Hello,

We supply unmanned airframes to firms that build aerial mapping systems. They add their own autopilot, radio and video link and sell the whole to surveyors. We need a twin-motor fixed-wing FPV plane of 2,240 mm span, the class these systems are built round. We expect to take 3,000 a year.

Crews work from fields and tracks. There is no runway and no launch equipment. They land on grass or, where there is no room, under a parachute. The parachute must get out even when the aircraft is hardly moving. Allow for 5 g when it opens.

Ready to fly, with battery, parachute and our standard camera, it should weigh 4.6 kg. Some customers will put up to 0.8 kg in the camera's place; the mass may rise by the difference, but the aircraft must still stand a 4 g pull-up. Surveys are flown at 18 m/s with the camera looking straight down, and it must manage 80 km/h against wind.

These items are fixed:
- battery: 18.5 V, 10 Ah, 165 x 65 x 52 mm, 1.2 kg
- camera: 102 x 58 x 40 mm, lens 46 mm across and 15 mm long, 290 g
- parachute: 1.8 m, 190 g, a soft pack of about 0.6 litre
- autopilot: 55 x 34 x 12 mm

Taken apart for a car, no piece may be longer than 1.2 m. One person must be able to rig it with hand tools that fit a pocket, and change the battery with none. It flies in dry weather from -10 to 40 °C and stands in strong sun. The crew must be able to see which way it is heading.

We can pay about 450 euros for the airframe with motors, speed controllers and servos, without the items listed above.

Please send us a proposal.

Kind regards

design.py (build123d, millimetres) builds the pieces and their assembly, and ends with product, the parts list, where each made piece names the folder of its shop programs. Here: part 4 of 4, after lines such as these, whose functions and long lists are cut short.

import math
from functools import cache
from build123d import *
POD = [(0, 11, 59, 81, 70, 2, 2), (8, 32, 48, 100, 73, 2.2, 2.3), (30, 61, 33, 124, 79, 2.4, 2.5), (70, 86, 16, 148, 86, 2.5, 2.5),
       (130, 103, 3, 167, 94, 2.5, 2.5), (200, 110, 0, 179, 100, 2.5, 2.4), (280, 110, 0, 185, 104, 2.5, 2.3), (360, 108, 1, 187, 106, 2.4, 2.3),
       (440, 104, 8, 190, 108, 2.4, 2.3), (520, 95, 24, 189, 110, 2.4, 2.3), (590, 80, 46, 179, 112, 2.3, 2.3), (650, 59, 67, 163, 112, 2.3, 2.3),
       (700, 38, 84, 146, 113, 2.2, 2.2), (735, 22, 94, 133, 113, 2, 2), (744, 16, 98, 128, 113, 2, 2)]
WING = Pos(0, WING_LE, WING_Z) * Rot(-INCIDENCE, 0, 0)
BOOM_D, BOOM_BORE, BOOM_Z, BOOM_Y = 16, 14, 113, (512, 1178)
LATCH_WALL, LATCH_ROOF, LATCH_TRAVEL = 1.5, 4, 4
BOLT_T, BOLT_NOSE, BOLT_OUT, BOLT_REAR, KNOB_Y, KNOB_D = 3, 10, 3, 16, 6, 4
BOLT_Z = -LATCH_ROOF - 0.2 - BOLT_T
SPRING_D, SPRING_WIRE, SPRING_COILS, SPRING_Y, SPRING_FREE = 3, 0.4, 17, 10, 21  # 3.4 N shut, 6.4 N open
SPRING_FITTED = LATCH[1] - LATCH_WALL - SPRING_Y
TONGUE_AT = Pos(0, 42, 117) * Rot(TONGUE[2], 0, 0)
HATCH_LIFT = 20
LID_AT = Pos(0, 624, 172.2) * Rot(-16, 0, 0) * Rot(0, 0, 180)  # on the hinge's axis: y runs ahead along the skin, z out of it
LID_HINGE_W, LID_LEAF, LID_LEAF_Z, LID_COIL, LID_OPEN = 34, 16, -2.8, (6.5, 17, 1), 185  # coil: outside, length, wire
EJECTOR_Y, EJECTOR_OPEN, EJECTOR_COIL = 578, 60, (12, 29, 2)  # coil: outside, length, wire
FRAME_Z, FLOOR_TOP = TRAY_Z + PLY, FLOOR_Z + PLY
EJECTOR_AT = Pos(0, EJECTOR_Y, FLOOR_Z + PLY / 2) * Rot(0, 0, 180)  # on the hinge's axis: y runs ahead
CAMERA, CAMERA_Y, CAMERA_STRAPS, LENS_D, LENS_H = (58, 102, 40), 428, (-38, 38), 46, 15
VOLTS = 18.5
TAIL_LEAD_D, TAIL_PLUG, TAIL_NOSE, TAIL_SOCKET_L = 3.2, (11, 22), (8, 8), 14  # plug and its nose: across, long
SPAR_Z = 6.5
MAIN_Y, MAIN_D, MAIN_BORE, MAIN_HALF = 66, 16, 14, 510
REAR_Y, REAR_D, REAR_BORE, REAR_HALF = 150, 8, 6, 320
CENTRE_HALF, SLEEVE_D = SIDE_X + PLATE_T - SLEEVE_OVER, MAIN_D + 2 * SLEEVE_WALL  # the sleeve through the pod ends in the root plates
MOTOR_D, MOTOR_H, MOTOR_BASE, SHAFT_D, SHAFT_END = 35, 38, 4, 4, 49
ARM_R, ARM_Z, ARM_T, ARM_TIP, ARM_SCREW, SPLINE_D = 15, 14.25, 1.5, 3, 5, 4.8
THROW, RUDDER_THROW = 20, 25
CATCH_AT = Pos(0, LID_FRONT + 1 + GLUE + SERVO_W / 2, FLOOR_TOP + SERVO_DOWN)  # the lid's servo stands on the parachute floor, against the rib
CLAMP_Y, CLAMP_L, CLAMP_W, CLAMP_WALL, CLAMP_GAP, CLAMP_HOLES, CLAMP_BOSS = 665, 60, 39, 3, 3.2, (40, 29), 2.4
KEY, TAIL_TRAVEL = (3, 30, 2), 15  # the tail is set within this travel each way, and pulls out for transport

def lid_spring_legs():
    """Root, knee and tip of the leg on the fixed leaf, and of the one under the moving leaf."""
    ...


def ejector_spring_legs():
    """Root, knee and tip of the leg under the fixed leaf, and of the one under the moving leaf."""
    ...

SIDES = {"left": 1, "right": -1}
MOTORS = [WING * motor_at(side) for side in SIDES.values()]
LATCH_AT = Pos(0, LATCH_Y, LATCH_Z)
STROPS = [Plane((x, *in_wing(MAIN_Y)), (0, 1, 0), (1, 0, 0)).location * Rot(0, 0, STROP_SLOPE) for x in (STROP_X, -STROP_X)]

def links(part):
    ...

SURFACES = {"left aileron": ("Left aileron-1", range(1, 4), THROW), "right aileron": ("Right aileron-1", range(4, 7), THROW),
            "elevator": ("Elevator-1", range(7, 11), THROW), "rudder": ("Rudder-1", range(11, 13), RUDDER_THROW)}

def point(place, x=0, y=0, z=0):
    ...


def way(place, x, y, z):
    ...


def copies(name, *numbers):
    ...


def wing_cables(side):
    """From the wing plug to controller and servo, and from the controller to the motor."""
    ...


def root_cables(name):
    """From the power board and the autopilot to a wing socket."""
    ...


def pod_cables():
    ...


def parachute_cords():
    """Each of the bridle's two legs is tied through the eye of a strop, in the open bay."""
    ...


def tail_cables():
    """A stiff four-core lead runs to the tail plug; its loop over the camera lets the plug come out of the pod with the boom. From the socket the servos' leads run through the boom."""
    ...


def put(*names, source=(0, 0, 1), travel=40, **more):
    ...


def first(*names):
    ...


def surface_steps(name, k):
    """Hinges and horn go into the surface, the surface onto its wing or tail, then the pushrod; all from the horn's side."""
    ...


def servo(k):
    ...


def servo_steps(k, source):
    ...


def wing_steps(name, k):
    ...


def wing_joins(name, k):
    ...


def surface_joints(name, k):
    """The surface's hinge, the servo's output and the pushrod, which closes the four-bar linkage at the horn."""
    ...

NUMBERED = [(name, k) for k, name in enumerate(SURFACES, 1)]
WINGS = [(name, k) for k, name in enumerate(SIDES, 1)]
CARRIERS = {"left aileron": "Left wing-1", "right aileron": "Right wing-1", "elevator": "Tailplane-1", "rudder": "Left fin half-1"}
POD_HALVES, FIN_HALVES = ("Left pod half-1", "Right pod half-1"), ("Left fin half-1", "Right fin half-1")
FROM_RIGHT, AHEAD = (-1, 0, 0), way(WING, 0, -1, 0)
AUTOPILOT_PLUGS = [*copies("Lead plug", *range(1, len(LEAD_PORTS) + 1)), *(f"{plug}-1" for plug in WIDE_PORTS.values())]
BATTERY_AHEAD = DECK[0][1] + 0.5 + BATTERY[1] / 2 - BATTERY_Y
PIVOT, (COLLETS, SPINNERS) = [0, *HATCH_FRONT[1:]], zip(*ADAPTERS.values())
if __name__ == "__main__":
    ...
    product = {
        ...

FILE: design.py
        "joins": [
            *([a, b, "glue"] for a, b in [
                POD_HALVES, FIN_HALVES, *((piece, half) for piece in ("Battery deck-1", "Camera frame-1", "Parachute floor-1", "Boom former-1", "Latch base-1", "Lid hinge fixed leaf-1", "Arming socket-1") for half in POD_HALVES),
                *zip(copies("Side plate", 1, 2), POD_HALVES), ("Clamp half-1", POD_HALVES[0]), ("Transmitter plate-1", POD_HALVES[1]), ("Latch case-1", "Latch base-1"),
                *(("Bulkhead-1", piece) for piece in ("Battery deck-1", "Camera frame-1", "Platform-1")), *(("Rear bulkhead-1", piece) for piece in ("Camera frame-1", "Parachute floor-1", "Boom sleeve-1")),
                *((a, b) for a in ("Bulkhead-1", "Rear bulkhead-1", "Platform-1", "Parachute floor-1") for b in copies("Side plate", 1, 2)), ("Boom former-1", "Boom sleeve-1"), ("Tail socket-1", "Boom-1"),
                ("Camera pad-1", "Camera tray-1"), ("Camera hatch-1", "Camera tray-1"), ("Battery pad-1", "Battery deck-1"), ("Catch servo case-1", "Parachute floor-1"),
                ("Satellite receiver-1", "Parachute floor-1"), *((piece, "Platform-1") for piece in ("Autopilot-1", "Regulator-1", "Radio receiver-1")),  # on foam tape
                ("Visor-1", "Hatch-1"), ("Hatch tongue-1", "Hatch-1"), ("Striker-1", "Hatch-1"), ("Lid hinge moving leaf-1", "Parachute lid-1"), ("Lid hook-1", "Parachute lid-1"),
                *((piece, half) for piece in ("Boom-1", "Boom collar-1", "Tail seat-1", "Tail skid-1", "Servo case-3", "Servo case-4") for half in FIN_HALVES),
                ("Boom collar-1", "Boom-1"), ("Boom key-1", "Boom-1"), ("Tail strip-1", "Tailplane-1"), ("Tail plate-1", "Tailplane-1"),
                *((f"Horn-{k}", SURFACES[name][0]) for name, k in NUMBERED),
                *(joined for name, (piece, hinges, _) in SURFACES.items() for n in hinges for joined in ((f"Hinge moving leaf-{n}", piece), (f"Hinge fixed leaf-{n}", CARRIERS[name])))]),
            *(join for name, k in WINGS for join in wing_joins(name, k)),
            *([f"Seat insert-{n}", "Tail seat-1", "press"] for n in (1, 2)), *([f"Clamp insert-{n}", "Clamp half-1", "press"] for n in range(1, 5)),  # set in hot
            *([f"Tray nut-{n}", "Camera frame-1", "glue"] for n in (1, 2)), *([f"Bridle strop-{n}", "Centre sleeve-1", "tie"] for n in (1, 2)),
            *([plug, "Autopilot-1", "press"] for plug in AUTOPILOT_PLUGS), ["Battery plug-1", "Battery socket-1", "press"], ["Arming plug-1", "Arming socket-1", "press"], ["Tail plug-1", "Tail socket-1", "press"],  # gripped by their contacts and pulled by hand
            ["Battery socket-1", "Power board-1", "solder"], ["Parachute-1", "Ejector paddle-1", "rests"],
            *([f"{strap}-{n}", load, "tie"] for strap, load in (("Battery strap", "Battery-1"), ("Cable tie", "Platform-1")) for n in (1, 2)),
            *(["Hatch-1", half, "rests"] for half in POD_HALVES),  # its tongue and the latch's bolt keep it down; with the bolt drawn back it lifts off
        ],
        "joints": [
            *({"name": f"{name} propeller", "type": "hinge", "on": "airframe", "moves": f"{name} propeller", "at": point(MOTORS[k - 1], z=MOTOR_H / 2), "axis": way(MOTORS[k - 1], 0, 0, SIDES[name])} for name, k in WINGS),
            # The tail plug comes out of the pod with the boom, and is parted there by hand.
            {"name": "tail setting", "type": "slide", "on": "airframe", "moves": "tail", "at": [0, CLAMP_Y, BOOM_Z], "axis": [0, 1, 0], "range": [-TAIL_TRAVEL, POD[-1][0] - BOOM_Y[0] + TAIL_PLUG[1]], "comes_out": True, "holds_by": ["Clamp cap-1", "Boom-1"]},
            *(joint for name, k in NUMBERED for joint in surface_joints(name, k)),
            {"name": "latch", "type": "slide", "on": "airframe", "moves": "bolt", "at": point(LATCH_AT, y=KNOB_Y, z=BOLT_Z + BOLT_T / 2), "axis": [0, 1, 0], "range": [0, LATCH_TRAVEL]},
            {"name": "lid catch", "type": "hinge", "on": "airframe", "moves": "catch", "at": point(CATCH_AT, z=ARM_Z), "axis": way(CATCH_AT, 0, 0, 1), "range": [0, 90]},
            # Freed, the lid is pushed up by the pack, and its own spring carries it on over onto the pod.
            {"name": "parachute lid", "type": "hinge", "on": "airframe", "moves": "lid", "at": point(LID_AT), "axis": way(LID_AT, 1, 0, 0), "range": [0, LID_OPEN], "after": {"lid catch": 90}, "holds_by": ["Lid hook-1", "Servo arm-5"]},
            {"name": "ejector", "type": "hinge", "on": "airframe", "moves": "ejector", "at": point(EJECTOR_AT), "axis": way(EJECTOR_AT, 1, 0, 0), "range": [0, EJECTOR_OPEN],
             "after": {"lid catch": 90, "parachute lid": LID_OPEN}, "holds_by": ["Parachute-1", "Parachute lid-1"]},
        ],
        "loops": [{"between": [f"{name} rod", name], "at": point(links("clevis")[k - 1]), "axis": way(links("horn")[k - 1], 0, 1, 0)} for name, k in NUMBERED],
        "stops": [{"joint": "latch", "at": end, "between": ["Latch bolt-1", "Latch case-1"]} for end in (0, LATCH_TRAVEL)]
                 + [{"joint": "parachute lid", "at": LID_OPEN, "between": ["Parachute lid-1", POD_HALVES[0]]}, {"joint": "ejector", "at": EJECTOR_OPEN, "between": ["Ejector moving leaf-1", "Ejector fixed leaf-1"]}],
        "springs": [{"copy": "Latch spring-1", "from": ["bolt", point(LATCH_AT, y=SPRING_Y, z=BOLT_Z + BOLT_T / 2)], "to": ["airframe", point(LATCH_AT, y=SPRING_Y + SPRING_FITTED, z=BOLT_Z + BOLT_T / 2)]},
                    {"copy": "Lid spring-1", "from": ["airframe", point(LID_AT, *lid_spring_legs()[0][-1])], "to": ["lid", point(LID_AT, *lid_spring_legs()[1][-1])]},
                    {"copy": "Ejector spring-1", "from": ["airframe", point(EJECTOR_AT, *ejector_spring_legs()[0][-1])], "to": ["ejector", point(EJECTOR_AT, *ejector_spring_legs()[1][-1])]}],
        # The motors give 0.0147 N m/A: 30 A for good, 40 A at the controller's limit. The linkages gear the servos down by about 16 to 15.
        "drives": [*({"joint": f"{name} propeller", "by": [f"Motor stator-{k}", f"Motor bell-{k}"], "rated": 0.44, "peak": 0.59, "speed": 72000} for name, k in WINGS),
                   *({"joint": name, "by": servo(k)[:2], "rated": 0.065, "peak": 0.2, "speed": 500} for name, k in NUMBERED),
                   {"joint": "lid catch", "by": ["Catch servo case-1", "Catch servo output-1"], "rated": 0.05, "peak": 0.15, "speed": 600}],
        "tools": [{"on": "Camera tray-1", "at": [0, CAMERA_Y, FRAME_Z], "payload_kg": 0.8}],
        "balances": True,
        # 18.5 V, 62 A for good and 82 A at the peak: battery (100 A), 10 AWG pair, XT90 plug (90 A), four shunts on the power board. The motors' plus runs on through the arming plug (90 A) and back, on 10 AWG leads. From the board a 40 A fuse and a 14 AWG pair (40 A)
        #   lead through each wing plug to its controller, and three 16 AWG phases from there to the motor; the controller senses back-EMF and brakes electrically.
        # 5 V, 4.3 A at the peak: the regulator (limited to 8 A), fed from the board through a 5 A fuse, leads through an 18 AWG pair and an XT30 plug (15 A) to the autopilot's servo rail.
        #   From the rail: a three-wire lead to the catch servo; a three-wire and a two-wire lead to each wing plug for the aileron servo and the throttle;
        #   a four-core lead (5 V at 1.6 A, ground, two signals) to the tail plug, and from the tail socket a three-wire lead each to the elevator and rudder servos.
        # Inputs of the autopilot: radio receiver, satellite receiver with compass (six cores: 5 V, ground, UART, I2C), and the board's current and voltage sense; one output fires the camera.
        # There is no stop button: the arming plug on the pod's roof cuts the motors' supply; throttle cut and the lost-link failsafe stop them too.
        "cables": [*pod_cables(), *parachute_cords(), *(run for name, side in SIDES.items() for run in root_cables(name) + wing_cables(side)), *tail_cables()],
        "order": [
            first(POD_HALVES[0]),
            {"group": "frame", "steps": [
                first("Camera frame-1"), put(*copies("Tray nut", 1, 2)), put("Bulkhead-1", source=(0, -1, 0)), put("Rear bulkhead-1", source=(0, 1, 0)), put("Battery deck-1", source=(0, -1, 0)), put("Battery pad-1"),
                {"group": "platform", "steps": [
                    first("Platform-1"), put(*copies("Board spacer", 1, 2, 3, 4)), put(*copies("Board screw", 1, 2, 3, 4), source=(0, 0, -1)), {"group": "board", "steps": [first("Power board-1"), put("Battery socket-1")]},
                    put("@board"), put(*copies("Board nut", 1, 2, 3, 4)), put("Autopilot-1", "Regulator-1", "Radio receiver-1"), put(*AUTOPILOT_PLUGS), {"put": copies("Cable tie", 1, 2), "in_place": "tied"}]},
                put("@platform", travel=60),
                *(step for name, k in WINGS for step in ({"group": f"{name} side", "steps": [first(f"Side plate-{k}"), put(f"Wing lock-{k}", source=(-SIDES[name], 0, 0), travel=70)]}, put(f"@{name} side", source=(SIDES[name], 0, 0)))),
                put("Boom sleeve-1", source=(0, 1, 0)), put("Boom former-1", source=(0, 1, 0)),
                {"group": "floor", "steps": [
                    first("Parachute floor-1"), put("Satellite receiver-1", source=(0, 0, -1)), put("Ejector fixed leaf-1", "Ejector moving leaf-1", "Ejector spring-1", source=(0, 0, -1)), put("Ejector paddle-1"),
                    put(*copies("Ejector screw", 1, 2, 3, 4)), put(*copies("Ejector nut", 1, 2, 3, 4), source=(0, 0, -1))]},
                put("@floor"), {"put": copies("Bridle strop", 1, 2), "in_place": "threaded"},
                put("Centre sleeve-1", source=(1, 0, 0), travel=2 * CENTRE_HALF)]},  # through both side plates and the strops' sewn loops
            put("@frame", source=FROM_RIGHT, travel=CENTRE_HALF + 20),
            {"group": "clamp", "steps": [first("Clamp half-1"), put(*copies("Clamp insert", 1, 2, 3, 4), source=(1, 0, 0)), put("Clamp cap-1", source=FROM_RIGHT), put(*copies("Clamp screw", 1, 2, 3, 4), source=FROM_RIGHT)]},
            put("@clamp", source=FROM_RIGHT),  # its screws stay in it, and are drawn tight through the holes in the right half once the tail is set
            {"group": "latch", "steps": [first("Latch case-1"), put("Latch bolt-1", source=(0, 0, -1)), put("Latch spring-1", source=(0, 0, -1)), put("Latch base-1", source=(0, 0, -1))]},
            put("@latch", source=FROM_RIGHT), put("Arming socket-1", source=FROM_RIGHT), put(POD_HALVES[1], source=FROM_RIGHT, travel=CENTRE_HALF + 20),
            put("Transmitter plate-1", travel=100),
            put("Rear joiner-1", source=(1, 0, 0), travel=REAR_HALF + 170),
            *(put(f"{piece}-{k}", source=(SIDES[name], 0, 0), travel=REAR_HALF - 110) for name, k in WINGS for piece in ("Wing socket", "Root plate")),
            {"group": "tail", "steps": [
                first(FIN_HALVES[0]), {"group": "boom", "steps": [first("Boom-1"), put("Boom collar-1", source=(0, 1, 0), travel=100), put("Boom key-1"), put("Tail socket-1", source=(0, -1, 0))]}, put("@boom", source=FROM_RIGHT),
                put("Tail skid-1", source=FROM_RIGHT), put(FIN_HALVES[1], source=FROM_RIGHT), *servo_steps(3, FROM_RIGHT), *servo_steps(4, FROM_RIGHT),
                {"group": "seat", "steps": [first("Tail seat-1"), put(*copies("Seat insert", 1, 2))]}, put("@seat"), *surface_steps("rudder", 4),
                {"group": "tailplane", "steps": [first("Tailplane-1"), put("Tail strip-1", source=(0, 0, -1)), put("Tail plate-1", source=(0, 0, -1)), *surface_steps("elevator", 3)[:2]]},
                put("@tailplane"), put(*copies("Seat washer", 1, 2)), put(*copies("Seat screw", 1, 2)), *surface_steps("elevator", 3)[2:], put("Tail plug-1", source=(0, -1, 0))]},
            put("@tail", source=(0, 1, 0), travel=POD[-1][0] - BOOM_Y[0] + 40),
            {"group": "camera", "steps": [first("Camera tray-1"), put("Camera pad-1"), put("Camera-1"), {"put": copies("Camera strap", 1, 2), "in_place": "tied"}, put("Camera hatch-1", source=(0, 0, -1))]},
            put("@camera", source=(0, 0, -1), travel=90), put(*copies("Tray screw", 1, 2), source=(0, 0, -1)),
            put("Main joiner-1", source=(1, 0, 0), travel=MAIN_HALF + 170),
            *(step for name, k in WINGS for step in (wing_steps(name, k), put(f"@{name} wing", source=(SIDES[name], 0, 0), travel=MAIN_HALF - 110))),
            {"put": ["Battery-1"], "path": [[0, BATTERY_AHEAD, 1], [0, 0, 15], [0, -12, 0], [0, 0, 200]]}, {"put": copies("Battery strap", 1, 2), "in_place": "tied"},
            {"put": ["Battery plug-1"], "path": [[0, -30, 0], [0, 0, 120]]},
            put("Catch servo case-1", "Catch servo output-1", travel=60), *(put(piece) for piece in servo(5)[2:]), {"put": ["Lid hook-1"], "path": [[0, 12, 0], [0, 0, 60]]},
            put("Parachute-1", travel=80), put("Lid hinge fixed leaf-1", "Lid hinge moving leaf-1", "Lid spring-1", source=way(LID_AT, 0, 0, 1)),
            put("Parachute lid-1"),  # bonded to hook and hinge in place, which sets the catch's play
            {"group": "hatch", "steps": [first("Hatch-1"), put("Visor-1"), put("Hatch tongue-1", source=way(TONGUE_AT, 0, 0, -1))]},
            {"put": ["@hatch"], "turn": {"at": PIVOT, "axis": [1, 0, 0], "angle": HATCH_LIFT}, "path": [[0, 20, 22], [0, 0, 150]]},
            put("Striker-1", aside={"Latch bolt-1": [0, LATCH_TRAVEL, 0]}),  # bonded in place, which sets the bolt's play
            *(put(*names, source=AHEAD, travel=50) for names in (COLLETS, copies("Prop driver", 1, 2), ["Left propeller-1", "Right propeller-1"], copies("Prop washer", 1, 2), SPINNERS)),
            put("Arming plug-1"),  # last, just before the throw
        ],
        "show": [{"move": {"left propeller": 720, "right propeller": 720, "left aileron": THROW, "right aileron": -THROW}, "seconds": 1.2, "steady": True},
                 {"move": {"left propeller": 1440, "right propeller": 1440, "left aileron": -THROW, "right aileron": THROW, "rudder": RUDDER_THROW}, "seconds": 1.2, "steady": True},
                 {"move": {"left propeller": 2160, "right propeller": 2160, "left aileron": 0, "right aileron": 0, "rudder": -RUDDER_THROW, "elevator": THROW}, "seconds": 1.2, "steady": True},
                 {"move": {"left propeller": 2520, "right propeller": 2520, "rudder": 0, "elevator": -THROW}, "seconds": 1},
                 {"move": {"elevator": 0, "lid catch": 90}, "seconds": 0.5}, {"move": {"parachute lid": LID_OPEN, "ejector": EJECTOR_OPEN}, "seconds": 0.9}],
        "spec": {"size": [2240, 1270, None], "grams": 4600, "volts": VOLTS,
                 "loads": [{"on": "Main joiner-1", "newtons": 100, "way": [0, 0, 1], "at": point(WING, side * MAIN_HALF, MAIN_Y, SPAR_Z)} for side in SIDES.values()]
                          + [{"on": "Centre sleeve-1", "newtons": 125, "way": way(at, 1, 0, 0), "at": point(at)} for at in STROPS]},
    }
